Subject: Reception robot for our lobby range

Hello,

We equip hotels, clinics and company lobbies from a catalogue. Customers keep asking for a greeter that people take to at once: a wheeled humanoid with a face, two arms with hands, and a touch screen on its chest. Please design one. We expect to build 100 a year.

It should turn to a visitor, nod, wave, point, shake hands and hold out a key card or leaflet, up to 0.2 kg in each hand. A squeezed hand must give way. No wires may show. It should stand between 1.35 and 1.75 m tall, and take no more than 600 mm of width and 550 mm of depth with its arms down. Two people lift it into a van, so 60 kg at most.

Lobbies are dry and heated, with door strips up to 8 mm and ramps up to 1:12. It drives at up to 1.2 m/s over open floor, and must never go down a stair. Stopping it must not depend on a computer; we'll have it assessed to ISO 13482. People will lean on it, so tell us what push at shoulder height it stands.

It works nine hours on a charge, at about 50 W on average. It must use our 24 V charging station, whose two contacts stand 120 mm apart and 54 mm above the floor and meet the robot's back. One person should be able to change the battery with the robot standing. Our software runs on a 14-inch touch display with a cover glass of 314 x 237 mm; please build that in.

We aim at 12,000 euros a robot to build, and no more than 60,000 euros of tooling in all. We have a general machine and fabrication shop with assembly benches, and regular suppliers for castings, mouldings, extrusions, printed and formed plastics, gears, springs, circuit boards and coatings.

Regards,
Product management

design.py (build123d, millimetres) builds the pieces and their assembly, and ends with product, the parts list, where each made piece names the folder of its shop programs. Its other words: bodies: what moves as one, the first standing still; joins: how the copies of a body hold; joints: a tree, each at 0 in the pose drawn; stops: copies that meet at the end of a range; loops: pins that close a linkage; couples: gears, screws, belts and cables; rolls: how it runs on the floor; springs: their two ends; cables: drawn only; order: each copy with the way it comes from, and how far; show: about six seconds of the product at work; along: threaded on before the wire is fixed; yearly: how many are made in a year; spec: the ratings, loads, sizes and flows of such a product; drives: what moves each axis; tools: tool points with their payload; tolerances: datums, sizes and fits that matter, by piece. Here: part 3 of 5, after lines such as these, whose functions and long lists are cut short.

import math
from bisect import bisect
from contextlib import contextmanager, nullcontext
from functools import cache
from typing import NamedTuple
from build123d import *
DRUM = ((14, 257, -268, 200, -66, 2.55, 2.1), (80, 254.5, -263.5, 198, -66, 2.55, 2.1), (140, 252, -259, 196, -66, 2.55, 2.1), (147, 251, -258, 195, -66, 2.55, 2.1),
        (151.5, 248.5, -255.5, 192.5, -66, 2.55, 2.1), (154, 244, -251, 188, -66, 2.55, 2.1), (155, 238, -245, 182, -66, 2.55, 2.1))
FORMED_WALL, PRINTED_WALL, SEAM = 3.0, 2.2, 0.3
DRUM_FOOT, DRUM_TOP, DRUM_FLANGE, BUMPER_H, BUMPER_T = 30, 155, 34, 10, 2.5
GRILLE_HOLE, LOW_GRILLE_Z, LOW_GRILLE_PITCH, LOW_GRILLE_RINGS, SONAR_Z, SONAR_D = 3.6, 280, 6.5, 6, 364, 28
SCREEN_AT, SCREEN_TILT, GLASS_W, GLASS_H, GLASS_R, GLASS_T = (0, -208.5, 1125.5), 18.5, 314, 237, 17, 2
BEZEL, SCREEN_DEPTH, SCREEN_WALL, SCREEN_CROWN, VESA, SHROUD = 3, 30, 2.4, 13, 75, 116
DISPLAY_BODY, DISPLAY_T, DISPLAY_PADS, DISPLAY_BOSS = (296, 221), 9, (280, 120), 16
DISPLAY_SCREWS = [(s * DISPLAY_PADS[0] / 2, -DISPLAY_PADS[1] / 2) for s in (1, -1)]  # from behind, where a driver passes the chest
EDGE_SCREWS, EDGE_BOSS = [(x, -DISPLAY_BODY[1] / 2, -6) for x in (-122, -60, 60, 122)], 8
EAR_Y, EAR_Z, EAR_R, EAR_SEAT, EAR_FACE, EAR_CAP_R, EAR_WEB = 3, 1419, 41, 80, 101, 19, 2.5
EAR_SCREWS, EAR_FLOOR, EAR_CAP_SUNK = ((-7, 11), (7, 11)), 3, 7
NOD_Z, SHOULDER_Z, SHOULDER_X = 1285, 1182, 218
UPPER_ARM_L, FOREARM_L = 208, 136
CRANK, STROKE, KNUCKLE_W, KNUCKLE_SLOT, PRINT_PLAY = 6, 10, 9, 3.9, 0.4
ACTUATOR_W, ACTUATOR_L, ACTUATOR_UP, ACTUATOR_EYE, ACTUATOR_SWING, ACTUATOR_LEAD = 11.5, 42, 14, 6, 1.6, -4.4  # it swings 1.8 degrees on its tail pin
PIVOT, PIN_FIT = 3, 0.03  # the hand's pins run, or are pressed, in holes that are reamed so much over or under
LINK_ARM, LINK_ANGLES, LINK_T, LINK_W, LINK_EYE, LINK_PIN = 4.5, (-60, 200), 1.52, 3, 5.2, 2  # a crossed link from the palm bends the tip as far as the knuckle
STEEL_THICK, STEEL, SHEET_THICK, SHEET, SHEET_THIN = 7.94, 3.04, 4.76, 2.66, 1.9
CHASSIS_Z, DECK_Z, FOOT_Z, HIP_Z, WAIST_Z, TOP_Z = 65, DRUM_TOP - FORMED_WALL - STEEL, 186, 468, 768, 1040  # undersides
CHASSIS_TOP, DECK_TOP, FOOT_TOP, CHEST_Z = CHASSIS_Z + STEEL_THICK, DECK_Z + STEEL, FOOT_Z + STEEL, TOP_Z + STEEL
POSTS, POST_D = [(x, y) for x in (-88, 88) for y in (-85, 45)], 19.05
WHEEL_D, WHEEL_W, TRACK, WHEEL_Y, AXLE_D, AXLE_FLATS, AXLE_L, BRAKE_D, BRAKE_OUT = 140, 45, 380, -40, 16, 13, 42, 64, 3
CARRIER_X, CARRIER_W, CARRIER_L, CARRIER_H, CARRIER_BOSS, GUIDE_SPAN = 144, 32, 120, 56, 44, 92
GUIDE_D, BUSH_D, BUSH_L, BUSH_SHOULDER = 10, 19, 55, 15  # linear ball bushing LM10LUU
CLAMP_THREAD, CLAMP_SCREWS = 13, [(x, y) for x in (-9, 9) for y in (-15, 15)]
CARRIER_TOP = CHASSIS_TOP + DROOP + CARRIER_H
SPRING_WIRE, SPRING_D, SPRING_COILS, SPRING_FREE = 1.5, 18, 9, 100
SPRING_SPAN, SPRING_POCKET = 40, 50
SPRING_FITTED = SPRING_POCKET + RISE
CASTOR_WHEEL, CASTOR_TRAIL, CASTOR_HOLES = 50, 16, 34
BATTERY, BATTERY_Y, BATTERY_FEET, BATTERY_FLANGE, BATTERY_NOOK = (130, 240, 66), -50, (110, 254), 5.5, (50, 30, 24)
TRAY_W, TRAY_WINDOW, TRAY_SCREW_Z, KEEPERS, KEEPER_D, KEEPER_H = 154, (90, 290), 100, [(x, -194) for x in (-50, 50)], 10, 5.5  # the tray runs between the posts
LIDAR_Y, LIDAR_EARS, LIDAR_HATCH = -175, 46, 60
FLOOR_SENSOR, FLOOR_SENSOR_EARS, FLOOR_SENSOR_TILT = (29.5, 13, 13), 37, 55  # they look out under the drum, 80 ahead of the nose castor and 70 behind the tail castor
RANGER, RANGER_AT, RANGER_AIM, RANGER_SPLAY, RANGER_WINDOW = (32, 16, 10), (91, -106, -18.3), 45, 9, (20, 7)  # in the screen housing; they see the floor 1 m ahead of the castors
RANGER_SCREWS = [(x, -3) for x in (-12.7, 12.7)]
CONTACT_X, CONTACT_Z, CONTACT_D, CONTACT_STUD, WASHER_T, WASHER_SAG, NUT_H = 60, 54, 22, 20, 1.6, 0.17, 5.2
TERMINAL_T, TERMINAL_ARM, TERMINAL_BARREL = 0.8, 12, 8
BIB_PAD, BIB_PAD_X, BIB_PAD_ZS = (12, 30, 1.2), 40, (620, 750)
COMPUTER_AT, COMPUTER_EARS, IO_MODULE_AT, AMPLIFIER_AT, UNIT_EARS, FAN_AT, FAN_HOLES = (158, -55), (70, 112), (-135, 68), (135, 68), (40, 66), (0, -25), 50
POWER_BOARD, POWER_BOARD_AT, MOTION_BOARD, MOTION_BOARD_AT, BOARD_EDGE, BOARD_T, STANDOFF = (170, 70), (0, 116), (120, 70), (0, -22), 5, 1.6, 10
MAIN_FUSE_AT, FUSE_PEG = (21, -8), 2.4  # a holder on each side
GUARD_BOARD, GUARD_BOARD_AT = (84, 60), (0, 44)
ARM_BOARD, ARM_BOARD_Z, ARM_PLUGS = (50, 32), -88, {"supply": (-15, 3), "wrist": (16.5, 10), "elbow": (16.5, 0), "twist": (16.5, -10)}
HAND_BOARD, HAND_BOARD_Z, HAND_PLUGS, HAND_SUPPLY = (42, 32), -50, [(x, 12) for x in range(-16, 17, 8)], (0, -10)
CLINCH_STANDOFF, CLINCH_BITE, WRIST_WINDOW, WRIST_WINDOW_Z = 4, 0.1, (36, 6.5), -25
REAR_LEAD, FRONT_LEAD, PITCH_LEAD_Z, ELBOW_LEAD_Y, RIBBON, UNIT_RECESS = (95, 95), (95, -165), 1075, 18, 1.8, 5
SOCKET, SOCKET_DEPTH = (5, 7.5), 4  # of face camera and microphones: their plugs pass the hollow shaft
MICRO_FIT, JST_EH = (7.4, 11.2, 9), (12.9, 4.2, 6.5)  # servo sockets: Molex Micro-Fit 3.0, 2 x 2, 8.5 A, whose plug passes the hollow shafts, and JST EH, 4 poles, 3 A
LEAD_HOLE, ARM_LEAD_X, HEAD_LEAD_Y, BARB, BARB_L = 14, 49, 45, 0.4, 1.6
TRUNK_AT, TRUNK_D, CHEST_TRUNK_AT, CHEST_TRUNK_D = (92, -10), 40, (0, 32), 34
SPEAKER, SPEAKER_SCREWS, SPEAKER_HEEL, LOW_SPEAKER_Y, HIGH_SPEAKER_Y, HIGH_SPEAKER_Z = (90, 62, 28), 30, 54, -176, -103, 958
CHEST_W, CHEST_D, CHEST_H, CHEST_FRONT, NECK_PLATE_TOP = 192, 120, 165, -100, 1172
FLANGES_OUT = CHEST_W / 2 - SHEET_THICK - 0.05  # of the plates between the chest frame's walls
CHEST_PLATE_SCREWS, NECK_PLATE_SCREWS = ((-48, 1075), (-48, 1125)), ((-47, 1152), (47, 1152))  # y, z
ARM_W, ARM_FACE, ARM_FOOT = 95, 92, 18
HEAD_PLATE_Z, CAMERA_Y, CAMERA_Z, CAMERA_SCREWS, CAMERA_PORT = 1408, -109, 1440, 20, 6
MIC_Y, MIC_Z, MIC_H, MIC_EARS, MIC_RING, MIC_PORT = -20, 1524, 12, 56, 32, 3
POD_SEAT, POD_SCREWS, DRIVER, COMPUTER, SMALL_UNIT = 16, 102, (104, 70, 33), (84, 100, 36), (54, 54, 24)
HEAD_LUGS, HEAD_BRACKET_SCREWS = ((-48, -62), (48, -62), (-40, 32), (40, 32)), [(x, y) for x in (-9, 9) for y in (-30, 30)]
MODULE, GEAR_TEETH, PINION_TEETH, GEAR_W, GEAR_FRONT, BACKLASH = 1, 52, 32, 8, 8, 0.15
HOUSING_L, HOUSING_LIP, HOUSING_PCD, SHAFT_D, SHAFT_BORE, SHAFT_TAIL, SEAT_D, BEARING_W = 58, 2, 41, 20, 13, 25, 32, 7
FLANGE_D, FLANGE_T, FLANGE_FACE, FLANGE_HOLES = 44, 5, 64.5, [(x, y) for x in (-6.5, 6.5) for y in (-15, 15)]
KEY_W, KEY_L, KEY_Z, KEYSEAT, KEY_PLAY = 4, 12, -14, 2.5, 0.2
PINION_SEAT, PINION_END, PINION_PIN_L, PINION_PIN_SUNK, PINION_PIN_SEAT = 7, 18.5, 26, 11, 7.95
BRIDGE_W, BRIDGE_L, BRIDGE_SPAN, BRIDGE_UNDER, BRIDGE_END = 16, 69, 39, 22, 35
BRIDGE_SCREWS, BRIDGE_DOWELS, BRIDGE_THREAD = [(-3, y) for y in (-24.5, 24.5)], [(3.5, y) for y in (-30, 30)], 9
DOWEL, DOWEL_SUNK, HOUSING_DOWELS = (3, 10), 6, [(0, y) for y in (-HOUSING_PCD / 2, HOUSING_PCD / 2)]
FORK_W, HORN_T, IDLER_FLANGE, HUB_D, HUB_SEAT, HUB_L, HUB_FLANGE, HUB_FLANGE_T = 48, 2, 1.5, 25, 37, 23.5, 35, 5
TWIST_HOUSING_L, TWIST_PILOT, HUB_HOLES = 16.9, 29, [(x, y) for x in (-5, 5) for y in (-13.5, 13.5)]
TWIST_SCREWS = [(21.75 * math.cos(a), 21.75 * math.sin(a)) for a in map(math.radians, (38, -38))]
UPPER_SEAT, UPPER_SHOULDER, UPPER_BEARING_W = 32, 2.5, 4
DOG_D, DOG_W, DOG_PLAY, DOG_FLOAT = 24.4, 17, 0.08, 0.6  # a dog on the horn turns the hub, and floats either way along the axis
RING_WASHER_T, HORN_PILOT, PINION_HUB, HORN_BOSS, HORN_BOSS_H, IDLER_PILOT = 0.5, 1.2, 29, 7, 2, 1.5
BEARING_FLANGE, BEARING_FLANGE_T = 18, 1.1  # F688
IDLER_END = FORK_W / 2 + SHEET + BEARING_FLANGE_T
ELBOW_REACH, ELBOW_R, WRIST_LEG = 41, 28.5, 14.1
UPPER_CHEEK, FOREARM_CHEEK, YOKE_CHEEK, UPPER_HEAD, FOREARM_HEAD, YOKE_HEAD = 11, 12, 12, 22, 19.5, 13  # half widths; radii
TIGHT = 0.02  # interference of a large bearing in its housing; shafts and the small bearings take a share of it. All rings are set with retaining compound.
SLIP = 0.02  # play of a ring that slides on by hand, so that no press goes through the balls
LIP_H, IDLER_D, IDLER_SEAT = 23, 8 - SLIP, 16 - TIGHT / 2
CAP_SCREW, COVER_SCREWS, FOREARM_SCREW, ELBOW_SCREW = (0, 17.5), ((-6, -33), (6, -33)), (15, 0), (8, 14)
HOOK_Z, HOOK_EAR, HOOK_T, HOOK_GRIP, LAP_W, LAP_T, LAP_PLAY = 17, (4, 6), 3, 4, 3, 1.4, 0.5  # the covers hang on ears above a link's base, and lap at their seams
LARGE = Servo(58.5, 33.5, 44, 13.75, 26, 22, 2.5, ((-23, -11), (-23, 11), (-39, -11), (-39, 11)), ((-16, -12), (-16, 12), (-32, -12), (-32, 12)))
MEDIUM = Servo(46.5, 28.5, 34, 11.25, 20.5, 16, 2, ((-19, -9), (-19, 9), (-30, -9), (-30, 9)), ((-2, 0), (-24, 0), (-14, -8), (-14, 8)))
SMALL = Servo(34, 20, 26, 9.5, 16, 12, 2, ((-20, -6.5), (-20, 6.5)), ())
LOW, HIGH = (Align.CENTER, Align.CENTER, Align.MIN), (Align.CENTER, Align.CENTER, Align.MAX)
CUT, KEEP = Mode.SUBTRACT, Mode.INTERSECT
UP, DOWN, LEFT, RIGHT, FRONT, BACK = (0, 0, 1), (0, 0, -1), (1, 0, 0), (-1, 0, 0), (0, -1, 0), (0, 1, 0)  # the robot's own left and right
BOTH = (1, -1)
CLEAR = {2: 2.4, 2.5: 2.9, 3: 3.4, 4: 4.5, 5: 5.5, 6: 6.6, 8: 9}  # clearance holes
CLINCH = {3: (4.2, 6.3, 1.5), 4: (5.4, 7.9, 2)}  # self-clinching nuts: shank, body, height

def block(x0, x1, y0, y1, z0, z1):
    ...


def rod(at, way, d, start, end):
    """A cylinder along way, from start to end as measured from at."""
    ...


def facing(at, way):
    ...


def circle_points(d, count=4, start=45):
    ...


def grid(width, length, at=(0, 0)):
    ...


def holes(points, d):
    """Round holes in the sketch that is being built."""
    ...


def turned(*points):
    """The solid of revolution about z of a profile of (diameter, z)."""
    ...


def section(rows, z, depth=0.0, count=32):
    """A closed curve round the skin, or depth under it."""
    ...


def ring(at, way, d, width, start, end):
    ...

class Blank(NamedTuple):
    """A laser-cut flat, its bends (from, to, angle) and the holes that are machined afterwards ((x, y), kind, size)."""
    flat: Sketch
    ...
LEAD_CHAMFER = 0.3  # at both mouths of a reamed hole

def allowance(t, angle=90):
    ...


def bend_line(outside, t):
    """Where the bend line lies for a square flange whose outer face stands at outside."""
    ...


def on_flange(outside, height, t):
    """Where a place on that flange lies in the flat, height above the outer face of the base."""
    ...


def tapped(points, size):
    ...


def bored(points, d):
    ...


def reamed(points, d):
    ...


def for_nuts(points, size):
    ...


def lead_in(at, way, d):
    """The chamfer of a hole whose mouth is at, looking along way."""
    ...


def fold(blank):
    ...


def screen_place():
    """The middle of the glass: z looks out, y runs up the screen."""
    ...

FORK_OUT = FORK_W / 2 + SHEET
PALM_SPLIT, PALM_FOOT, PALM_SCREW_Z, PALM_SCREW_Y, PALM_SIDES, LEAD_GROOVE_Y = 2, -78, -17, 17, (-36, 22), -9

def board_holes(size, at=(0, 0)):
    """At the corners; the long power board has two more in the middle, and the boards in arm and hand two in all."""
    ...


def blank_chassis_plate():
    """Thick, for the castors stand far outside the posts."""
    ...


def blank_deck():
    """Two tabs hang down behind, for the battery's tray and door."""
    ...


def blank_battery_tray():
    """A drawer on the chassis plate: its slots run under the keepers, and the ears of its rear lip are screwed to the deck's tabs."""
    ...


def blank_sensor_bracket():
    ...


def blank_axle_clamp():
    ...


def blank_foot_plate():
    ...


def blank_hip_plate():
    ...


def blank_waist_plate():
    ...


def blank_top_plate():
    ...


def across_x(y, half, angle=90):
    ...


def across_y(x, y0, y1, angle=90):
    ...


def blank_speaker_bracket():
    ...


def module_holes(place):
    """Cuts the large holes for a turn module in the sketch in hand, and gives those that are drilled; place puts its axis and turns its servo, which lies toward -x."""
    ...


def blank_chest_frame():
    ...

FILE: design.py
def blank_neck_plate():
    """Lies upside down: its underside carries the neck."""
    t, outside, tab = SHEET_THICK, FLANGES_OUT, 22
    screws = [(s * on_flange(outside, NECK_PLATE_TOP - z, t), y) for s in BOTH for y, z in NECK_PLATE_SCREWS]
    with BuildSketch() as flat:
        RectangleRounded(124, CHEST_D - 4, 4)
        with Locations((0, -60)):
            RectangleRounded(50, 66, 8)
        with Locations(*[(0, y) for y, _ in NECK_PLATE_SCREWS]):
            RectangleRounded(2 * screws[0][0] + 18, tab, 4)
        machined = module_holes(Rot(0, 0, 90))
        holes([(s * ARM_LEAD_X, 0) for s in BOTH], LEAD_HOLE)
    return Blank(flat.sketch, t, [across_y(s * bend_line(outside, t), y - tab / 2, y + tab / 2) for s in BOTH for y, _ in NECK_PLATE_SCREWS], machined + for_nuts(screws, 4), (0, 40))


def screen_arm_legs():
    """For the upper and the lower leg of the screen arm: side, bend angle, straight length, and the height of its foot's screws."""
    face, t, legs = Plane(screen_place() * Pos(0, 0, -SCREEN_DEPTH)), SHEET, []
    for s in BOTH:
        centre = face.from_local_coords((0, s * ARM_FACE / 2, -2 * t))
        legs.append((s, 90 - s * SCREEN_TILT, CHEST_FRONT - 2 * t - centre.Y, centre.Z + s * (3 * t + ARM_FOOT - 8)))
    return legs


def screen_arm_screws():
    return [(x, z) for *_, z in screen_arm_legs() for x in (-VESA / 2, VESA / 2)]


def blank_screen_arm():
    t, feet, knees, ends = SHEET, [], [], []
    for s, angle, length, _ in screen_arm_legs():
        knee = ARM_FACE / 2 + allowance(t, angle) / 2
        foot = knee + allowance(t, angle) / 2 + length + allowance(t) / 2
        knees.append(across_x(s * knee, ARM_W / 2, angle))
        feet.append(across_x(s * foot, ARM_W / 2, -90))
        ends.append(s * (foot + allowance(t) / 2 + ARM_FOOT))
    with BuildSketch() as flat:
        with Locations((0, sum(ends) / 2)):
            RectangleRounded(ARM_W, ends[0] - ends[1], 4)
        holes([(x, end - math.copysign(8, end)) for end in ends for x in (-VESA / 2, VESA / 2)], CLEAR[4])
        holes([(0, 0)], 24)
    return Blank(flat.sketch, t, feet + knees, for_nuts(grid(VESA, VESA), 4), (0, 30))  # VESA 75


def blank_chest_plate():
    """Seen from behind; y is the height above the chest frame's foot."""
    t, outside = SHEET, FLANGES_OUT
    low, high = (CHEST_PLATE_SCREWS[k][1] - CHEST_Z + more for k, more in ((0, -12), (1, 12)))
    screws = [(s * on_flange(outside, y - CHEST_FRONT, t), z - CHEST_Z) for s in BOTH for y, z in CHEST_PLATE_SCREWS]
    with BuildSketch() as flat:
        with Locations((0, (low + high) / 2)):
            RectangleRounded(2 * screws[0][0] + 18, high - low, 5)
        with Locations((0, 72)):
            RectangleRounded(110, 141, 5)
        holes([(0, 74)], 40)
    return Blank(flat.sketch, t, [across_y(s * bend_line(outside, t), low, high) for s in BOTH],
                 for_nuts(screws + [(x, z - CHEST_Z) for x, z in screen_arm_screws()], 4), (0, 30))


def horn_cheek(reach, half_width, head, servo, far_end):
    """Adds a strip from far_end to a cheek for the servo's horn, whose axis lies reach above the base; gives that axis."""
    axis = on_flange(FORK_OUT, reach, SHEET)
    with Locations((0, (axis + far_end) / 2)):
        Rectangle(2 * half_width, axis - far_end)
    with Locations((0, axis)):
        Circle(head)
    holes([(x, axis + y) for x, y in circle_points(servo.pcd)], CLEAR[servo.screw])
    return axis


def lip_screws(half_width):
    """Where an idler cheek is screwed to its link: x, and the height above the base."""
    return [(s * (half_width - 6), LIP_H - 7) for s in BOTH]


def cover_ears(top, half_width):
    with Locations((0, top)):
        RectangleRounded(2 * (half_width + HOOK_EAR[0]), HOOK_EAR[1], 1, align=(Align.CENTER, Align.MAX))


def link(reach, half_width, head, servo, screws, draw_base, standoffs=()):
    """Horn cheek, base, and a lip for the idler cheek; screws are those of its cover."""
    lip = lambda height: -on_flange(FORK_W / 2, height, SHEET)
    with BuildSketch() as flat:
        axis = horn_cheek(reach, half_width, head, servo, lip(LIP_H))
        if screws:
            cover_ears(axis - reach + HOOK_Z, half_width)
        base = draw_base() + tapped([(x, axis + z) for x, z in standoffs], 3)
    return Blank(flat.sketch, SHEET, [across_x(-bend_line(FORK_W / 2, SHEET), half_width), across_x(bend_line(FORK_OUT, SHEET), half_width)],
                 base + reamed([(0, axis)], HORN_BOSS) + tapped([(x, axis + z) for x, z in screws], 2.5) + for_nuts([(x, lip(z)) for x, z in lip_screws(half_width)], 3), (17, 0))


def idler_cheek(reach, half_width, head, screws):
    """About its bearing."""
    with BuildSketch() as flat:
        RectangleRounded(2 * half_width, reach - 8, 3, align=(Align.CENTER, Align.MAX))
        Circle(head)
        if screws:
            cover_ears(HOOK_Z - reach, half_width)
        holes([(x, z - reach) for x, z in lip_screws(half_width)], CLEAR[3])
    return Blank(flat.sketch, SHEET, machined=reamed([(0, 0)], IDLER_SEAT) + tapped(screws, 2.5))


def twist_base(servo):
    """Adds the base that carries a twist servo above and its bearing housing below."""
    tail = min(x for x, _ in servo.face_holes) - 5.5
    with Locations(((26 + min(tail, -26)) / 2, 0)):
        RectangleRounded(26 - min(tail, -26), 37, 6)
    holes([(0, 0)], TWIST_PILOT)
    return bored([*servo.face_holes, *TWIST_SCREWS], CLEAR[3])


UPPER_REACH = UPPER_ARM_L - ELBOW_REACH - HUB_L - HORN_T + SHEET
FOREARM_REACH = FOREARM_L - HUB_L - HORN_T + SHEET
YOKE_Z = NECK_PLATE_TOP + FLANGE_FACE
YOKE_REACH = NOD_Z - YOKE_Z


def blank_upper_arm_link():
    return link(UPPER_REACH, UPPER_CHEEK, UPPER_HEAD, LARGE, (CAP_SCREW, *COVER_SCREWS), lambda: twist_base(MEDIUM), board_holes(ARM_BOARD, (0, ARM_BOARD_Z)))


def blank_upper_arm_cheek():
    return idler_cheek(UPPER_REACH, UPPER_CHEEK, UPPER_HEAD, (CAP_SCREW, *COVER_SCREWS))


def blank_forearm_link():
    return link(FOREARM_REACH, FOREARM_CHEEK, FOREARM_HEAD, MEDIUM, [FOREARM_SCREW], lambda: twist_base(SMALL))


def blank_forearm_cheek():
    return idler_cheek(FOREARM_REACH, FOREARM_CHEEK, FOREARM_HEAD, [FOREARM_SCREW])


def yoke_base():
    RectangleRounded(39, 26, 5)
    holes([(y, x) for x, y in FLANGE_HOLES], CLEAR[3])
    holes([(0, 0)], LEAD_HOLE)
    return ()


def blank_neck_yoke():
    return link(YOKE_REACH, YOKE_CHEEK, YOKE_HEAD, MEDIUM, (), yoke_base)


def blank_neck_cheek():
    return idler_cheek(YOKE_REACH, YOKE_CHEEK, YOKE_HEAD, ())


def blank_roll_bracket():
    """Holds the roll servo on the shoulder's flange; the lower leg is split for the cable."""
    t, outside, half, gap = SHEET, LARGE.width / 2 + SHEET, 20.5, 6
    axis = SHOULDER_X - CHEST_W / 2 - FLANGE_FACE
    end, line = on_flange(outside, axis - 10, t), bend_line(outside, t)
    with BuildSketch() as flat:
        RectangleRounded(2 * end, 2 * half, 3)
        with Locations((-end / 2 - 3, 0)):
            SlotCenterToCenter(end + 6, 2 * gap, mode=CUT)
        holes(FLANGE_HOLES + [(s * on_flange(outside, axis + x, t), y) for x, y in LARGE.side_holes for s in BOTH if s < 0 or x > -20], CLEAR[3])
    return Blank(flat.sketch, t, [across_y(line, -half, half), across_y(-line, -half, -gap), across_y(-line, gap, half)], base=(10, 0))


def blank_elbow_bracket():
    t, outside, half = SHEET_THIN, MEDIUM.width / 2 + SHEET_THIN, 18
    with BuildSketch() as flat:
        RectangleRounded(2 * on_flange(outside, ELBOW_REACH + 4, t), 2 * half, 6)
        holes(HUB_HOLES + [(s * on_flange(outside, ELBOW_REACH + x, t), y) for x, y in MEDIUM.side_holes for s in BOTH], CLEAR[3])
    return Blank(flat.sketch, t, [across_y(s * bend_line(outside, t), -half, half) for s in BOTH])


def blank_wrist_bracket():
    """The palm lies on the inner face of its leg and the hand board on the outer one; the leads pass through the window."""
    t, outside, half = SHEET, WRIST_LEG + SHEET, 25.5
    leg = lambda z: on_flange(outside, -z, t)
    with BuildSketch() as flat:
        Polygon((-11, -18), (5, -half), (leg(-72), -half), (leg(-72), half), (5, half), (-11, 18), align=None)
        fillet(flat.vertices(), 4)
        holes(HUB_HOLES + [(leg(PALM_SCREW_Z), k * PALM_SCREW_Y) for k in (-1, 0, 1)], CLEAR[3])
        with Locations((leg(WRIST_WINDOW_Z), 0)):
            SlotOverall(*WRIST_WINDOW, rotation=90, mode=CUT)
    return Blank(flat.sketch, t, [across_y(bend_line(outside, t), -half, half)], for_nuts([(leg(z), y) for y, z in board_holes(HAND_BOARD, (0, HAND_BOARD_Z))], 3))


def blank_twist_dog(stock=0.0):
    """It has the holes of both horns; its flats are ground, so they are cut with stock on them."""
    with BuildSketch() as flat:
        Circle(DOG_D / 2)
        Rectangle(DOG_D, DOG_W + 2 * stock, mode=KEEP)
    return Blank(flat.sketch, SHEET, machined=reamed([(0, 0)], HORN_BOSS) + bored(circle_points(MEDIUM.pcd) + circle_points(SMALL.pcd, start=0), CLEAR[2]), base=(10, 0))


def blank_head_post():
    """One of two: the foot lies under the head plate, the leg is screwed to the nod servo's side."""
    t, half = SHEET, 15
    leg = lambda z: -on_flange(0, HEAD_PLATE_Z - NOD_Z - z, t)
    heel = HEAD_BRACKET_SCREWS[1][1] - MEDIUM.width / 2
    with BuildSketch() as flat:
        with Locations((0, (heel + 6 + leg(-4)) / 2)):
            RectangleRounded(2 * half, heel + 6 - leg(-4), 4)
        holes([(y, leg(-x)) for x, y in MEDIUM.side_holes[:2]], CLEAR[3])
    return Blank(flat.sketch, t, [across_x(-bend_line(0, t), half)], for_nuts([(x, heel) for x, y in HEAD_BRACKET_SCREWS if y > 0], 3), (0, heel))


def blank_head_plate():
    t, side, tab = SHEET, EAR_SEAT - EAR_WEB, 14
    ears = [(s * on_flange(side, EAR_Z + z - HEAD_PLATE_Z, t), EAR_Y + y) for s in BOTH for y, z in EAR_SCREWS]
    lens = -on_flange(-CAMERA_Y, CAMERA_Z - HEAD_PLATE_Z, t)
    with BuildSketch() as flat:
        Polygon((-22, -92), (22, -92), (56, -70), (56, 42), (20, 58), (-20, 58), (-56, 42), (-56, -70), align=None)
        fillet(flat.vertices(), 5)
        with Locations((0, EAR_Y)):
            RectangleRounded(2 * ears[0][0] + 12, 2 * tab, 4)
        with Locations((0, (lens - 16 - 80) / 2)):
            RectangleRounded(2 * tab + 4, -80 - lens + 16, 4)
        holes([*HEAD_LUGS, *HEAD_BRACKET_SCREWS, *((s * CAMERA_SCREWS / 2, lens) for s in BOTH)], CLEAR[3])
        holes([(0, HEAD_LEAD_Y)], LEAD_HOLE)
        holes([(s * 33, -6) for s in BOTH], 24)
    return Blank(flat.sketch, t, [across_y(s * bend_line(side, t), EAR_Y - tab, EAR_Y + tab) for s in BOTH] + [across_x(-bend_line(-CAMERA_Y, t), tab + 2)],
                 for_nuts(ears, 3))


# ---------------------------------------------------------------- turned, hobbed and milled pieces
class Turning(NamedTuple):
    """Profiles of (diameter, z) from the lower end up, outside and inside; holes as (x, y, z, way along z, diameter, depth, kind: "plain", "dowel", or tapped "blind" or "through")."""
    outside: tuple
    inside: tuple = ()
    holes: tuple = ()


def bar(d, z0, z1, edge=0.5):
    return (d - 2 * edge, z0), (d, z0 + edge), (d, z1 - edge), (d - 2 * edge, z1)


def tapped_hole(at, way, size, depth):
    """A blind thread, drawn at its major diameter, with the tap drill's run-out under it."""
    core = size - PITCH[size]
    return turned((0, 0.5), (size, 0.5), (size, -depth), (core, -depth), (core, -depth - 3 * PITCH[size]), (0, -depth - 3 * PITCH[size] - 0.3 * core)).moved(facing(at, -Vector(way)))


def dowel_hole(at, way, d, depth):
    """The pin stops on the drill's cone."""
    return turned((0, 0), (d + 2 * LEAD_CHAMFER, 0), (d, -LEAD_CHAMFER), (d, -depth), (0, -depth - 0.3 * d)).moved(facing(at, -Vector(way)))


PITCH = {2: 0.4, 2.5: 0.45, 3: 0.5, 4: 0.7, 5: 0.8, 6: 1, 8: 1.25}


def lathe(turning, *cuts):
    (_, z0), (_, z1) = turning.outside[0], turning.outside[-1]
    with BuildPart() as piece:
        with BuildSketch(Plane.XZ):
            Polygon(*[(d / 2, z) for d, z in (*turning.outside, *(turning.inside or ((0, z0), (0, z1)))[::-1])], align=None)
        revolve(axis=Axis.Z)
        for x, y, z, way, d, depth, kind in turning.holes:
            shaped = {"blind": tapped_hole, "dowel": dowel_hole}.get(kind)
            add(shaped((x, y, z), (0, 0, way), d, depth) if shaped else rod((x, y, z), (0, 0, way), d, -0.5, depth), mode=CUT)
        for cut in cuts:
            add(cut, mode=CUT)
    return piece.part


POST_L = DECK_Z - CHASSIS_TOP
SEAT_TOP = HOUSING_L - HOUSING_LIP
BASE_POST = Turning(bar(POST_D, 0, POST_L), holes=((0, 0, 0, 1, 8, 20, "blind"), (0, 0, POST_L, -1, 8, 20, "blind")))
SLIT_SPACER = Turning(bar(POST_D, 0, FOOT_Z - DECK_TOP), ((CLEAR[8], 0), (CLEAR[8], FOOT_Z - DECK_TOP)))
GUIDE_ROD = Turning(bar(GUIDE_D, 0, POST_L), holes=((0, 0, 0, 1, 5, 10, "blind"), (0, 0, POST_L, -1, 5, 10, "blind")))

TRAY_KEEPER = Turning((*bar(KEEPER_D, 0, KEEPER_H, 0.3)[:2], (KEEPER_D, STEEL + 0.3), (15, STEEL + 0.3), (18, STEEL + 1), *bar(18, 0, KEEPER_H, 0.3)[2:]), ((CLEAR[4], 0), (CLEAR[4], KEEPER_H)))
CHARGE_CONTACT = Turning(((4.8, -CONTACT_STUD), (6, 0.6 - CONTACT_STUD), (6, -2), (4.4, -2), (4.4, 0), (CONTACT_D, 0), (CONTACT_D, 2.5), (CONTACT_D - 3, 4)))
TURN_HOUSING = Turning(((49, 0), (50, 0.5), (50, 10), (40, 15), (40, HOUSING_L - 0.5), (39, HOUSING_L)),
                       ((SEAT_D + 1, 0), (SEAT_D - TIGHT, 0.5), (SEAT_D - TIGHT, SEAT_TOP), (SEAT_D - 3, SEAT_TOP), (SEAT_D - 3, HOUSING_L)),
                       (*((x, y, 0, 1, 3, 7, "blind") for x, y in circle_points(HOUSING_PCD)), *((x, y, 0, 1, DOWEL[0] - TIGHT, DOWEL_SUNK, "dowel") for x, y in HOUSING_DOWELS)))
SPACER_L = SEAT_TOP - 2 * BEARING_W - 0.2
BEARING_SPACER = Turning(bar(SEAT_D - 0.1, 0, SPACER_L, 0.3), ((SEAT_D - 3.5, 0), (SEAT_D - 3.5, SPACER_L)))
HOLLOW_SHAFT = Turning(((SHAFT_D - 1, -SHAFT_TAIL), (SHAFT_D - SLIP, 0.5 - SHAFT_TAIL), (SHAFT_D - SLIP, SEAT_TOP - BEARING_W - 1),  # tight only in the far bearing
                        (SHAFT_D + TIGHT / 2, SEAT_TOP - BEARING_W), (SHAFT_D + TIGHT / 2, SEAT_TOP), (23.5, SEAT_TOP), (23.5, FLANGE_FACE - FLANGE_T),
                        (FLANGE_D, FLANGE_FACE - FLANGE_T), *bar(FLANGE_D, 0, FLANGE_FACE)[2:]),
                       ((SHAFT_BORE, -SHAFT_TAIL), (SHAFT_BORE, FLANGE_FACE - 2.2), (LEAD_HOLE + 2, FLANGE_FACE - 2.2), (LEAD_HOLE + 2, FLANGE_FACE)),  # room for a cable bush
                       tuple((x, y, FLANGE_FACE, -1, 3, FLANGE_T + 0.5, "through") for x, y in FLANGE_HOLES))
GEAR_BACK, GEAR_HUB, GEAR_END, GEAR_BORE = GEAR_FRONT + GEAR_W, 31, SHAFT_TAIL - 1, SHAFT_D + 0.01
SET_SCREW_Z, KEYWAY = -(GEAR_BACK + GEAR_END) / 2, SHAFT_D / 2 + KEY_W - KEYSEAT + 0.3
GEAR = Turning(((GEAR_HUB - 1, -GEAR_END), (GEAR_HUB, 0.5 - GEAR_END), (GEAR_HUB, -GEAR_BACK), (MODULE * (GEAR_TEETH + 2), -GEAR_BACK), (MODULE * (GEAR_TEETH + 2), -GEAR_FRONT),
                (27.5, -GEAR_FRONT), (27.5, -1), (23.5, -1), (23.5, 0)), ((GEAR_BORE, -GEAR_END), (GEAR_BORE, -0.4), (GEAR_BORE + 0.8, 0)))
PINION_D = MODULE * (PINION_TEETH + 2)
PINION = Turning(((PINION_HUB, -PINION_END), (PINION_HUB, -GEAR_BACK), (PINION_D, -GEAR_BACK), (PINION_D, -GEAR_FRONT), (PINION_HUB, -GEAR_FRONT), (PINION_HUB, HORN_PILOT - HORN_T)),
                 ((IDLER_SEAT + 1, -PINION_END), (IDLER_SEAT, 0.5 - PINION_END), (IDLER_SEAT, -PINION_SEAT), (14, -PINION_SEAT),
                  (14, -HORN_T), (LARGE.horn + 0.05, -HORN_T), (LARGE.horn + 0.05, HORN_PILOT - HORN_T - 0.3), (LARGE.horn + 0.65, HORN_PILOT - HORN_T)),  # centred on the horn
                 tuple((x, y, -PINION_END, 1, CLEAR[2.5], PINION_END, "plain") for x, y in circle_points(LARGE.pcd)))
TWIST_HOUSING = Turning((*bar(50, -TWIST_HOUSING_L, 0)[:2], (50, 0), (TWIST_PILOT - 0.15, 0), (TWIST_PILOT - 0.15, 2.1), (TWIST_PILOT - 0.75, 2.4)),
                        ((HUB_SEAT + 0.8, -TWIST_HOUSING_L), (HUB_SEAT - TIGHT, 0.4 - TWIST_HOUSING_L), (HUB_SEAT - TIGHT, BEARING_W - TWIST_HOUSING_L), (33.5, BEARING_W - TWIST_HOUSING_L),
                         (33.5, -UPPER_SHOULDER - UPPER_BEARING_W - 1), (UPPER_SEAT - TIGHT, -UPPER_SHOULDER - UPPER_BEARING_W), (UPPER_SEAT - TIGHT, -UPPER_SHOULDER),
                         (30, -UPPER_SHOULDER), (30, 0.6 - UPPER_SHOULDER), (26, 0.6 - UPPER_SHOULDER), (26, 2.4)),
                        (*((s * x, y, 0, -1, 3, 7, "blind") for x, y in TWIST_SCREWS for s in BOTH),  # one way round it fits the medium servo, the other way the small one
                         *((s * x, y, 0, -1, CLEAR[3], TWIST_HOUSING_L + 1, "plain") for servo, s in ((MEDIUM, 1), (SMALL, -1)) for x, y in servo.face_holes[:2])))
HUB_STEP, HUB_TOP, HUB_BORE, DOG_SLOT_FLOOR = HUB_L + HORN_T - SHEET - TWIST_HOUSING_L, HUB_L - DOG_FLOAT, 20.4, HUB_L - SHEET - DOG_FLOAT
TWIST_HUB = Turning((*bar(HUB_FLANGE, 0, 9)[:2], (HUB_FLANGE, HUB_FLANGE_T), (28.4, HUB_FLANGE_T), (28.4, HUB_STEP), (HUB_D + TIGHT / 2, HUB_STEP),
                     (HUB_D + TIGHT / 2, HUB_STEP + BEARING_W), (HUB_D - SLIP, HUB_STEP + BEARING_W + 1), *bar(HUB_D - SLIP, 0, HUB_TOP)[2:]),
                    ((HUB_BORE, 0), (HUB_BORE, HUB_TOP)), tuple((x, y, 0, 1, 3, HUB_STEP + 0.5, "through") for x, y in HUB_HOLES))
SPACER_T = (FORK_W - MEDIUM.depth) / 2 - HORN_T
HORN_SPACER = Turning((*bar(MEDIUM.horn, 0, SPACER_T, 0.2), (HORN_BOSS - 0.05, SPACER_T), *bar(HORN_BOSS - 0.05, 0, SPACER_T + HORN_BOSS_H, 0.3)[2:]),  # passes the horn's boss on
                      ((HORN_BOSS + 0.6, 0), (HORN_BOSS, 0.3), (HORN_BOSS, HORN_BOSS_H + 0.5), (4, HORN_BOSS_H + 0.5), (4, SPACER_T + HORN_BOSS_H)),
                      tuple((x, y, 0, 1, CLEAR[2], SPACER_T + 1, "plain") for x, y in circle_points(MEDIUM.pcd)))


def idler_pin(servo):
    """Its end is centred in a recess in the servo's back."""
    length = IDLER_END - servo.depth / 2 + IDLER_PILOT
    return Turning(((7.4, 0), (IDLER_D, 0.3), (IDLER_D, length), (10.4, length), (10.4, length + IDLER_FLANGE)), ((CLEAR[3], 0), (CLEAR[3], length + IDLER_FLANGE)))


SHORT_IDLER_PIN, LONG_IDLER_PIN = idler_pin(LARGE), idler_pin(MEDIUM)


def tooth_gaps(teeth):
    """The gaps of an involute spur gear, 20 degrees; a tooth stands on +x."""
    pitch_r = MODULE * teeth / 2
    base_r, involute = pitch_r * math.cos(math.radians(20)), lambda a: math.tan(a) - a
    half = lambda r: math.pi / teeth / 2 + BACKLASH / 4 / pitch_r - involute(math.radians(20)) + involute(math.acos(min(base_r / r, 1)))
    radii = (pitch_r - 1.25 * MODULE, pitch_r, pitch_r + 1.1 * MODULE)
    flanks = [[Vector(r * math.cos(half(r)), s * r * math.sin(half(r)), -GEAR_BACK - 0.5) for r in radii] for s in BOTH]
    gap = Face(Wire([*(Edge.make_three_point_arc(*flank) for flank in flanks), *(Edge.make_line(flanks[0][k], flanks[1][k]) for k in (0, 2))]))
    return [Solid.extrude(gap, (0, 0, GEAR_W + 1)).rotate(Axis.Z, (k + 0.5) * 360 / teeth) for k in range(teeth)]


def make_gear():
    keyway = block(0, KEYWAY, -KEY_W / 2, KEY_W / 2, -GEAR_END - 1, 1)
    return lathe(GEAR, tooth_gaps(GEAR_TEETH), keyway, rod((0, 0, SET_SCREW_Z), BACK, 4, 0, GEAR_HUB))


def make_pinion():
    return lathe(PINION, tooth_gaps(PINION_TEETH))


def key_shape(grow=0.0):
    with BuildPart() as key:
        with BuildSketch(Plane.YZ.offset(SHAFT_D / 2 - KEYSEAT)), Locations((0, KEY_Z)):
            SlotOverall(KEY_L + grow, KEY_W, rotation=90)
        extrude(amount=KEY_W)
    return key.part


def make_hollow_shaft():
    return lathe(HOLLOW_SHAFT, key_shape(KEY_PLAY))


def make_pinion_bridge():
    """About the pinion's axis; its feet stand on the inside of the wall."""
    mouth = (0, 0, -BRIDGE_UNDER)
    with BuildPart() as bridge:
        with Locations((0, 0, -SHEET_THICK)):
            Box(BRIDGE_W, BRIDGE_L, BRIDGE_END - SHEET_THICK, align=HIGH)
            Box(BRIDGE_W, BRIDGE_SPAN, BRIDGE_UNDER - SHEET_THICK, align=HIGH, mode=CUT)
        add([rod(mouth, DOWN, PINION_PIN_SEAT, 0, PINION_PIN_SUNK), lead_in(mouth, UP, PINION_PIN_SEAT)], mode=CUT)
        add([dowel_hole((x, y, -SHEET_THICK), DOWN, DOWEL[0] - TIGHT, DOWEL_SUNK) for x, y in BRIDGE_DOWELS], mode=CUT)
        add([tapped_hole((x, y, -SHEET_THICK), DOWN, 4, BRIDGE_THREAD) for x, y in BRIDGE_SCREWS], mode=CUT)
    return bridge.part


CARRIER_BOSS_H = CARRIER_TOP - (WHEEL_D - AXLE_FLATS) / 2 - 0.4  # 0.4 short, so that the clamp bears on the axle
AXLE_SLOT = AXLE_FLATS - 0.4


def make_wheel_carrier():
    """About the middle of its top face; the axle runs along x."""
    with BuildPart() as carrier:
        Box(CARRIER_W, CARRIER_L, CARRIER_H, align=HIGH)
        Box(CARRIER_W, CARRIER_BOSS, CARRIER_BOSS_H, align=HIGH)
        with Locations((0, 0, -CARRIER_BOSS_H)):
            Box(CARRIER_W, AXLE_D + 0.1, AXLE_SLOT, align=LOW, mode=CUT)
        for span, depth in ((GUIDE_SPAN, BUSH_L), (SPRING_SPAN, SPRING_POCKET)):  # seats of the bushings and the springs
            with Locations(*[(0, s * span / 2) for s in BOTH]):
                add(turned((0, 0), (BUSH_D + 1, 0), (BUSH_D, -0.5), (BUSH_D, -depth), (0, -depth)), mode=CUT)
        add([rod((0, s * GUIDE_SPAN / 2, 0), DOWN, BUSH_SHOULDER, 0, CARRIER_H + 1) for s in BOTH], mode=CUT)
        add([tapped_hole((x, y, -CARRIER_BOSS_H), UP, 5, CLAMP_THREAD) for x, y in CLAMP_SCREWS], mode=CUT)
    return carrier.part


def make_wheel_spring():
    """The room that its coils take, as fitted"""
    with BuildPart() as spring:
        Cylinder(SPRING_D / 2, SPRING_FITTED, align=LOW)
        Cylinder(SPRING_D / 2 - SPRING_WIRE, SPRING_FITTED, align=LOW, mode=CUT)
    return spring.part


def circuit_board(size, pegs=()):
    with BuildPart() as board:
        with BuildSketch():
            Rectangle(*size)
            holes(board_holes(size), 3.2)
            if pegs:
                holes(pegs, FUSE_PEG)
        extrude(amount=BOARD_T)
    return board.part


def make_power_board():
    return circuit_board(POWER_BOARD, [(s * MAIN_FUSE_AT[0], MAIN_FUSE_AT[1]) for s in BOTH])


def make_guard_board():
    return circuit_board(GUARD_BOARD)


def make_motion_board():
    return circuit_board(MOTION_BOARD)


def make_arm_board():
    return circuit_board(ARM_BOARD)


def make_hand_board():
    return circuit_board(HAND_BOARD)


def make_chassis_plate():
    return fold(blank_chassis_plate())


def make_deck():
    return fold(blank_deck())


def make_battery_tray():
    return fold(blank_battery_tray())


def make_sensor_bracket():
    return fold(blank_sensor_bracket())


def make_axle_clamp():
    return fold(blank_axle_clamp())


def make_foot_plate():
    return fold(blank_foot_plate())


def make_hip_plate():
    return fold(blank_hip_plate())


def make_waist_plate():
    return fold(blank_waist_plate())


def make_top_plate():
    return fold(blank_top_plate())


def make_speaker_bracket():
    return fold(blank_speaker_bracket())


def make_chest_frame():
    return fold(blank_chest_frame())


def make_neck_plate():
    return fold(blank_neck_plate())


def make_screen_arm():
    return fold(blank_screen_arm())


def make_chest_plate():
    return fold(blank_chest_plate())


def make_upper_arm_link():
    return fold(blank_upper_arm_link())


def make_upper_arm_cheek():
    return fold(blank_upper_arm_cheek())


def make_forearm_cheek():
    return fold(blank_forearm_cheek())


def make_forearm_link():
    return fold(blank_forearm_link())


def make_neck_yoke():
    return fold(blank_neck_yoke())


def make_neck_cheek():
    return fold(blank_neck_cheek())


def make_roll_bracket():
    return fold(blank_roll_bracket())


def make_elbow_bracket():
    return fold(blank_elbow_bracket())


def make_wrist_bracket():
    return fold(blank_wrist_bracket())


def make_twist_dog():
    return fold(blank_twist_dog())


def make_head_post():
    return fold(blank_head_post())


def make_head_plate():
    return fold(blank_head_plate())


def make_base_post():
    return lathe(BASE_POST)


def make_slit_spacer():
    return lathe(SLIT_SPACER)


def make_guide_rod():
    return lathe(GUIDE_ROD)


def make_tray_keeper():
    return lathe(TRAY_KEEPER)


def make_charge_contact():
    return lathe(CHARGE_CONTACT)


def make_turn_housing():
    return lathe(TURN_HOUSING)


def make_bearing_spacer():
    return lathe(BEARING_SPACER)


def make_twist_housing():
    return lathe(TWIST_HOUSING)


def make_twist_hub():
    half = (DOG_W + DOG_PLAY) / 2
    return lathe(TWIST_HUB, block(-HUB_D, HUB_D, -half, half, DOG_SLOT_FLOOR, HUB_L))


def make_horn_spacer():
    return lathe(HORN_SPACER)


def make_short_idler_pin():
    return lathe(SHORT_IDLER_PIN)


def make_long_idler_pin():
    return lathe(LONG_IDLER_PIN)


# ---------------------------------------------------------------- standard parts
HEADS = {"ISO4762": {2: (3.8, 2), 2.5: (4.5, 2.5), 3: (5.5, 3), 5: (8.5, 5), 8: (13, 8)}, "ISO7380": {2.5: (4.7, 1.4), 3: (5.7, 1.65), 4: (7.6, 2.2), 5: (9.5, 2.75)},
         "ISO10642": {3: (6.72, 1.86)}, "TAPPING": {2.9: (5.5, 2.4)}, "ISO4026": {4: (4, 0)}}
SOCKETS = {2: 1.5, 2.5: 2, 2.9: 2, 3: 2, 4: 2.5, 5: 3, 8: 6}
BEARINGS = {"6804": (20, 23.8, 32, 7), "6805": (25, 28.8, 37, 7), "6705": (25, 27.4, 32, 4), "688": (8, 10.6, 16, 5), "F688": (8, 10.6, 16, 5)}  # bore, inner ring, outside, width
CABLE_BUSHES = {"Short cable bush": (LEAD_HOLE, SHEET, 0.4), "Medium cable bush": (LEAD_HOLE, SHEET_THICK, 0.5), "Long cable bush": (LEAD_HOLE, STEEL_THICK, 0.7),
                "Trunk bush": (TRUNK_D, STEEL, 1.2), "Chest trunk bush": (CHEST_TRUNK_D, STEEL, 1)}  # hole, sheet, grams


def hexagon(across_flats, z0, z1):
    return Solid.extrude(Face(Wire.make_polygon([(x, y, z0) for x, y in circle_points(across_flats * 2 / math.sqrt(3), 6, 0)])), (0, 0, z1 - z0))


def make_screw(standard, d, length):
    across, high = HEADS[standard][d]
    head = {"ISO4762": ((d, 0), (across, 0), (across, 0.9 * high), (0.9 * across, high)), "ISO10642": ((d, -high), (across, 0)), "ISO4026": ((d, 0),)}.get(
        standard, ((d, 0), (across, 0), (across, 0.2 * high), (0.85 * across, 0.6 * high), (0.55 * across, high)))
    top = head[-1][1]
    with BuildPart() as screw:
        add(turned((0, -length), (0.76 * d, -length), (d, 0.12 * d - length), *head, (0, top)))
        add(hexagon(SOCKETS[d], top - 0.35 * d, top + 1), mode=CUT)
    return screw.part


def make_pin(d, length):
    return lathe(Turning(bar(d, 0, length, d / 10)))


def make_sleeve(bore, d, length):
    return lathe(Turning(((d, 0), (d, length)), ((bore, 0), (bore, length))))


def make_cable_bush(name):
    """Slit, so that it goes over a lead with its plugs on and its barb snaps through the hole."""
    hole, panel, _ = CABLE_BUSHES[name]
    barb, end = -panel - 0.1, -panel - 0.1 - BARB_L
    return lathe(Turning(((hole - 0.8, end), (hole + 2 * BARB, barb), (hole - 0.1, barb), (hole - 0.1, 0), (hole + 3, 0), (hole + 3, 1.2)),
                         ((hole - 2, end), (hole - 2.4, barb), (hole - 2.4, 0.4), (hole - 0.8, 1.2))), block(0, hole, -1.4, 1.4, end - 1, 2))


def make_clinch_nut(d):
    shank, body, height = CLINCH[d]
    return lathe(Turning(((shank, -0.9), (shank, 0), (body, 0), (body, height)), ((d, -0.9), (d, height))))


def make_inner_ring(size):
    bore, ring_d, _, width = BEARINGS[size]
    return lathe(Turning(((ring_d, 0), (ring_d, width)), ((bore + 0.6, 0), (bore, 0.3), (bore, width - 0.3), (bore + 0.6, width))))


def make_outer_ring(size):
    _, ring_d, d, width = BEARINGS[size]
    flange = ((BEARING_FLANGE, 0), (BEARING_FLANGE, BEARING_FLANGE_T), (d, BEARING_FLANGE_T)) if size.startswith("F") else bar(d, 0, width, 0.3)[:2]
    return lathe(Turning((*flange, *bar(d, 0, width, 0.3)[2:]), ((ring_d + 0.1, 0), (ring_d + 0.1, width))))


def make_nut(d, across_flats, height):
    with BuildPart() as nut:
        add(hexagon(across_flats, 0, height))
        add(turned((d, 0), (across_flats, 0), (1.3 * across_flats, 0.23 * height), (1.3 * across_flats, 0.77 * height), (across_flats, height), (d, height)), mode=KEEP)
    return nut.part


def make_lock_nut():
    with BuildPart() as nut:
        add([make_nut(6, 10, NUT_H), turned((6, NUT_H), (9.4, NUT_H), (8, 7), (6, 7))])
    return nut.part


def make_ring_terminal():
    with BuildPart() as terminal:
        with BuildSketch():
            Circle(5.5)
            with Locations((TERMINAL_ARM / 2, 0)):
                SlotCenterToCenter(TERMINAL_ARM, 5)
            holes([(0, 0)], 6.4)
        extrude(amount=TERMINAL_T)
        add(rod((TERMINAL_ARM, 0, 0), UP, 4.5, 0, TERMINAL_BARREL))
    return terminal.part


class Thread(NamedTuple):
    """A thread of a bought unit, from its mouth along way; a negative pitch cuts its own thread."""
    at: tuple
    way: tuple
    d: float
    length: float
    male: bool = False
    pitch: float = 0


def bores(threads):
    return [rod(t.at, t.way, t.d, -0.1, t.length) for t in threads if not t.male]


HORN_SUNK, UNIT_FOOT, FAN_T, PANEL_THREAD, PANEL_NUT_T, CASTOR_PLATE_T, LIDAR_H = 2.5, 2, 15, 22, 4, 2.5, 32.5
SONAR_BODY, RUBBER_TIGHT, CAMERA_SOCKET = 20, 0.4, (-9, 12, 6)
SPEAKER_THREADS = [Thread((s * SPEAKER_SCREWS / 2, 0, 0), UP, 4, 7) for s in BOTH]
CAMERA_THREADS = [Thread((s * CAMERA_SCREWS / 2, 0, 0), UP, 3, 6) for s in BOTH]
DISPLAY_THREADS = [Thread((x, y, -DISPLAY_T), UP, 3, 5) for x, y in DISPLAY_SCREWS] + [Thread(at, BACK, 2.5, 5) for at in EDGE_SCREWS]
STANDOFF_THREADS = [Thread((0, 0, 0), DOWN, 3, 5, True), Thread((0, 0, STANDOFF), DOWN, 3, 6)]
BARREL_THREADS, PANEL_NUT_THREADS = [Thread((0, 0, 0), DOWN, PANEL_THREAD, 12, True, 1)], [Thread((0, 0, 0), UP, PANEL_THREAD, PANEL_NUT_T, False, 1)]


def case_threads(servo):
    return [*(Thread((x, y, 0), DOWN, 3, 6) for x, y in servo.face_holes), Thread((0, 0, IDLER_PILOT - servo.depth), UP, 3, 6),
            *(Thread((x, s * servo.width / 2, z - servo.depth / 2), (0, -s, 0), 3, 6) for x, z in servo.side_holes for s in BOTH)]


def horn_threads(servo):
    return [Thread((x, y, HORN_T), DOWN, servo.screw, 4) for x, y in circle_points(servo.pcd)]


def servo_sockets(servo):
    """Mouth and outward way of the two bus sockets."""
    tail = servo.nose - servo.length
    if servo is LARGE:
        return [((tail, 0, -servo.depth / 2), RIGHT), ((-14, servo.width / 2, -servo.depth / 2), BACK)]
    return [((tail + 7.5, s * 5, -servo.depth), DOWN) for s in BOTH]


def socket_size(servo):
    return MICRO_FIT if servo is LARGE else JST_EH


def make_servo_case(servo):
    with BuildPart() as case:
        with BuildSketch(), Locations((servo.nose - servo.length / 2, 0)):
            RectangleRounded(servo.length, servo.width, 2.5)
        extrude(amount=-servo.depth)
        Cylinder(servo.horn / 2 + 0.05, HORN_SUNK + 0.05, align=HIGH, mode=CUT)
        add([*bores(case_threads(servo)), rod((0, 0, -servo.depth), UP, IDLER_D + 2 * SLIP, 0, IDLER_PILOT)], mode=CUT)
        with Locations(*[Plane(at, x_dir=BACK if way == RIGHT else LEFT, z_dir=way) for at, way in servo_sockets(servo)]):
            Box(*socket_size(servo), align=HIGH, mode=CUT)
    return case.part


def make_servo_horn(servo):
    with BuildPart() as horn:
        add([rod((0, 0, 0), UP, servo.horn, -HORN_SUNK, HORN_T), rod((0, 0, HORN_T), UP, HORN_BOSS - 0.05, 0, HORN_BOSS_H)])
        chamfer(horn.edges().sort_by(Axis.Z)[-1], LEAD_CHAMFER)
        add(bores(horn_threads(servo)), mode=CUT)
    return horn.part


ROD_D, ROD_DROP, PISTON_L, CRANK_PIN_L, LINK_PIN_L, TIP_PIN_L = 3.2, ACTUATOR_UP + STROKE / 2, 3, 8, 6, 12


def make_actuator_case():
    with BuildPart() as case:
        Box(ACTUATOR_W, ACTUATOR_W, ACTUATOR_L, align=LOW)
        with BuildSketch(Plane.XZ), Locations((0, ACTUATOR_L)):
            SlotCenterToCenter(ACTUATOR_EYE, ACTUATOR_EYE, rotation=90)
        extrude(amount=ACTUATOR_W / 2, both=True)
        add([rod((0, 0, 0), UP, ROD_D + 0.1, -1, 4), rod((0, 0, 0), UP, 6.1, 3, 3 + STROKE + PISTON_L), rod((0, 0, ACTUATOR_L + ACTUATOR_EYE / 2), BACK, PIVOT + PIN_FIT, -8, 8)], mode=CUT)
    return case.part


def make_actuator_rod():
    with BuildPart() as plunger:
        add([rod((0, 0, 0), UP, ROD_D - 0.02, 1.2 - ROD_DROP, 3), rod((0, 0, 0), UP, 6, 3, 3 + PISTON_L), rod((0, 0, -ROD_DROP), BACK, 4.8, -ROD_D / 2, ROD_D / 2)])
        add(rod((0, 0, -ROD_DROP), BACK, LINK_PIN + PIN_FIT, -3, 3), mode=CUT)
    return plunger.part


def make_hub_stator():
    """About the middle of the wheel; z is the axle and points outward. The brake lies on the inner side, and the lead plugs into the axle's end."""
    end = -WHEEL_W / 2 - AXLE_L
    with BuildPart() as stator:
        add([rod((0, 0, 0), UP, AXLE_D, end, WHEEL_W / 2 - 4), rod((0, 0, 0), UP, WHEEL_D - 42, -13, 13), rod((0, 0, 0), DOWN, BRAKE_D, 0, WHEEL_W / 2 + BRAKE_OUT)])
        add([block(s * AXLE_FLATS / 2, s * AXLE_D, -AXLE_D, AXLE_D, -100, -WHEEL_W / 2 - 6) for s in BOTH], mode=CUT)
        add(rod((0, 0, end), UP, 9, 0, SOCKET_DEPTH), mode=CUT)
    return stator.part


def make_hub_wheel():
    with BuildPart() as wheel:
        Cylinder(WHEEL_D / 2, WHEEL_W)
        fillet(wheel.edges().filter_by(GeomType.CIRCLE), 8)
        add([ring((0, 0, s * WHEEL_W / 2), UP, 72, 36, -2, 2) for s in BOTH], mode=CUT)
        add([rod((0, 0, 0), UP, AXLE_D + 0.1, -WHEEL_W, WHEEL_W / 2 - 3.9), rod((0, 0, 0), UP, WHEEL_D - 41, -14, 14), rod((0, 0, 0), DOWN, BRAKE_D + 1, 0, WHEEL_W)], mode=CUT)
    return wheel.part


CASTOR_AXLE = CASTOR_WHEEL / 2 - CHASSIS_Z  # a castor lies about the middle of its top face


def make_castor_plate():
    with BuildPart() as plate:
        with BuildSketch():
            RectangleRounded(CASTOR_HOLES + 11, CASTOR_HOLES + 11, 5)
            holes(grid(CASTOR_HOLES, CASTOR_HOLES), CLEAR[4])
        extrude(amount=-CASTOR_PLATE_T)
        Cylinder(14, 8, align=HIGH)
        Cylinder(5, 13, align=HIGH)
    return plate.part


def make_castor_fork():
    with BuildPart() as castor:
        with BuildSketch(Plane.YZ):
            Polygon((-14, -12), (CASTOR_TRAIL - 6, CASTOR_AXLE - 4), (CASTOR_TRAIL + 6, CASTOR_AXLE - 4), (CASTOR_TRAIL + 2, -12), align=None)
        extrude(amount=13, both=True)
        add(block(-10.5, 10.5, -40, 40, -60, -14), mode=CUT)
        add([rod((0, 0, 0), DOWN, 30, 8.05, 14), rod((0, CASTOR_TRAIL, CASTOR_AXLE), LEFT, 6, -13, 13)])
        add(rod((0, 0, 0), DOWN, 10.1, 8, 13.1), mode=CUT)
    return castor.part


def make_castor_wheel():
    return lathe(Turning(bar(CASTOR_WHEEL, -10, 10, 3), ((6.1, -10), (6.1, 10))))


def make_battery():
    with BuildPart() as pack:
        Box(*BATTERY, align=LOW)
        fillet(pack.edges().filter_by(Axis.Z), 6)
        with BuildSketch():
            RectangleRounded(BATTERY[0], BATTERY_FEET[1] + 12, 4)
            holes(grid(*BATTERY_FEET), CLEAR[4])
        extrude(amount=BATTERY_FLANGE)
        with Locations((0, BATTERY[1] / 2, BATTERY[2])):  # its power and data plugs lie inside its outline
            Box(*BATTERY_NOOK, align=(Align.CENTER, Align.MAX, Align.MAX), mode=CUT)
    return pack.part


def make_cased_unit(ears, body):
    """An electronic unit on a foot with four holes; plugs go into the recess in its top."""
    with BuildPart() as unit:
        with BuildSketch():
            RectangleRounded(max(ears[0] + 10, body[0]), max(ears[1] + 10, body[1]), 4)
            holes(grid(*ears), CLEAR[3])
        extrude(amount=UNIT_FOOT)
        Box(*body, align=LOW)
        with Locations((0, 0, body[2])):
            Box(0.9 * body[0], 10, UNIT_RECESS, align=HIGH, mode=CUT)
    return unit.part


def make_lidar():
    with BuildPart() as lidar:
        with BuildSketch():
            RectangleRounded(LIDAR_EARS + 9, LIDAR_EARS + 9, 4)
            holes(grid(LIDAR_EARS, LIDAR_EARS), CLEAR[3])
        extrude(amount=UNIT_FOOT)
        add(turned((0, 0), (50, 0), (50, 13), (46, 14), (42, LIDAR_H), (0, LIDAR_H)))
    return lidar.part


def make_floor_sensor():
    with BuildPart() as sensor:
        with BuildSketch():
            SlotCenterToCenter(FLOOR_SENSOR_EARS, 7.5)
            holes([(s * FLOOR_SENSOR_EARS / 2, 0) for s in BOTH], 3.2)
        extrude(amount=UNIT_FOOT)
        Box(*FLOOR_SENSOR, align=LOW)
    return sensor.part


def make_floor_ranger():
    with BuildPart() as ranger:
        with BuildSketch():
            RectangleRounded(*RANGER[:2], 1)
            holes(RANGER_SCREWS, 3.2)
        extrude(amount=RANGER[2] / 2, both=True)
    return ranger.part


def make_fan():
    with BuildPart() as fan:
        with BuildSketch():
            RectangleRounded(FAN_HOLES + 10, FAN_HOLES + 10, 4)
            holes(grid(FAN_HOLES, FAN_HOLES), CLEAR[3])
            holes([(0, 0)], 56)
            Circle(13)
            with PolarLocations(20, 7):
                Rectangle(18, 6)
        extrude(amount=FAN_T)
    return fan.part


def make_standoff():
    with BuildPart() as post:
        add([hexagon(5, 0, STANDOFF), rod((0, 0, 0), DOWN, 3, 0, 5)])
        add(bores(STANDOFF_THREADS), mode=CUT)
    return post.part


def make_speaker():
    with BuildPart() as box:
        Box(*SPEAKER, align=LOW)
        fillet(box.edges().filter_by(Axis.Z), 10)
        add([turned((0, SPEAKER[2] - 7), (16, SPEAKER[2] - 8), (50, SPEAKER[2]), (0, SPEAKER[2])), *bores(SPEAKER_THREADS)], mode=CUT)
    return box.part


def make_sonar():
    return lathe(Turning(bar(SONAR_BODY + RUBBER_TIGHT, -20, 1.2)))


def make_sonar_collar():
    """A grommet: its bead springs out behind the skirt's wall."""
    neck, wall = SONAR_D + RUBBER_TIGHT, FORMED_WALL + 0.8
    return lathe(Turning(((SONAR_D - 2, -9), (neck + 1, -wall - 1), (neck, -wall), (neck, 0), (SONAR_D + 6, 0), (SONAR_D + 6, 0.8), (SONAR_D + 3, 2)), ((SONAR_BODY, -9), (SONAR_BODY, 2))))


def make_depth_camera():
    with BuildPart() as camera:
        with BuildSketch():
            SlotOverall(88, 14, rotation=90)
        extrude(amount=-3)
        with Locations((0, 0, -2.2)):
            Box(20, 92, 20, align=HIGH)
        with BuildSketch(Plane.XY.offset(-POD_SEAT)):
            Rectangle(11, POD_SCREWS + 9)
            holes([(0, s * POD_SCREWS / 2) for s in BOTH], 3.2)
        extrude(amount=-UNIT_FOOT)
    return camera.part


def make_face_camera():
    with BuildPart() as camera:
        Box(30, 24, 12, align=LOW)
        Cylinder(7, 27, align=LOW)
        add(bores(CAMERA_THREADS), mode=CUT)
        with Locations(Plane(CAMERA_SOCKET, x_dir=UP, z_dir=BACK)):
            Box(*SOCKET, SOCKET_DEPTH, align=HIGH, mode=CUT)
    return camera.part


def make_microphones():
    with BuildPart() as array:
        with BuildSketch():
            Circle(MIC_EARS / 2 + 5)
            holes([(s * MIC_EARS / 2, 0) for s in BOTH], 3.2)
        extrude(amount=UNIT_FOOT)
        Cylinder(MIC_EARS / 2 - 6, MIC_H, align=LOW)
        Box(*SOCKET, SOCKET_DEPTH, align=LOW, mode=CUT)
    return array.part


def panel_switch(*head):
    return lathe(Turning(((PANEL_THREAD - 2, -36), (PANEL_THREAD - 2, -12), (PANEL_THREAD, -12), (PANEL_THREAD, 0), (28, 0), *head)))


def make_stop_button():
    return panel_switch((28, 6), (18, 7), (18, 14), (36, 15), (36, 21), (26, 25))


def make_main_switch():
    return panel_switch((28, 1), (24, 2.5), (17, 2.5), (17, 3.5))


def make_release_button():
    return panel_switch((28, 3), (26, 4), (19, 4), (19, 3))


def make_charge_socket():
    return panel_switch((28, 1), (25, 2.5), (16, 2.5), (16, -14))


def make_display():
    with BuildPart() as display:
        with BuildSketch():
            RectangleRounded(GLASS_W, GLASS_H, GLASS_R)
        extrude(amount=-GLASS_T)
        Box(*DISPLAY_BODY, DISPLAY_T, align=HIGH)
        Box(110, 70, 16, align=HIGH)
        add(bores(DISPLAY_THREADS), mode=CUT)
    return display.part

def make_bumper():
    band = lambda depth: Solid.make_loft([section(DRUM, z, depth) for z in (DRUM_FOOT, DRUM_FOOT + BUMPER_H)])
    with BuildPart() as bumper:
        add(band(-BUMPER_T))
        add(band(-0.05), mode=CUT)
    return bumper.part


def make_bib_pad():
    with BuildPart() as pad:
        Box(*BIB_PAD)
    return pad.part


# ---------------------------------------------------------------- the assembly: helpers
PLACES, BODIES, JOINS, JOINTS, DRIVES, STOPS, LOOPS, COUPLES, SPRINGS, TOOLS, WHEELS, CABLES = {}, {"chassis": []}, *([] for _ in range(10))
BENCHES, WORLD = [[]], Location()  # the steps of the order, and of each group that is being built aside
FLIP = Rot(180, 0, 0)


def xyz(vector):
    return [round(c, 10) + 0.0 for c in Vector(vector)]


def point_in(frame, point):
    return xyz((frame * Pos(*point)).position)


def way_in(frame, way):
    return xyz((frame * Pos(*way)).position - frame.position)


def copy(name, place, body="chassis"):
    PLACES.setdefault(name, []).append(place)
    BODIES.setdefault(body, []).append(f"{name}-{len(PLACES[name])}")
    return BODIES[body][-1]
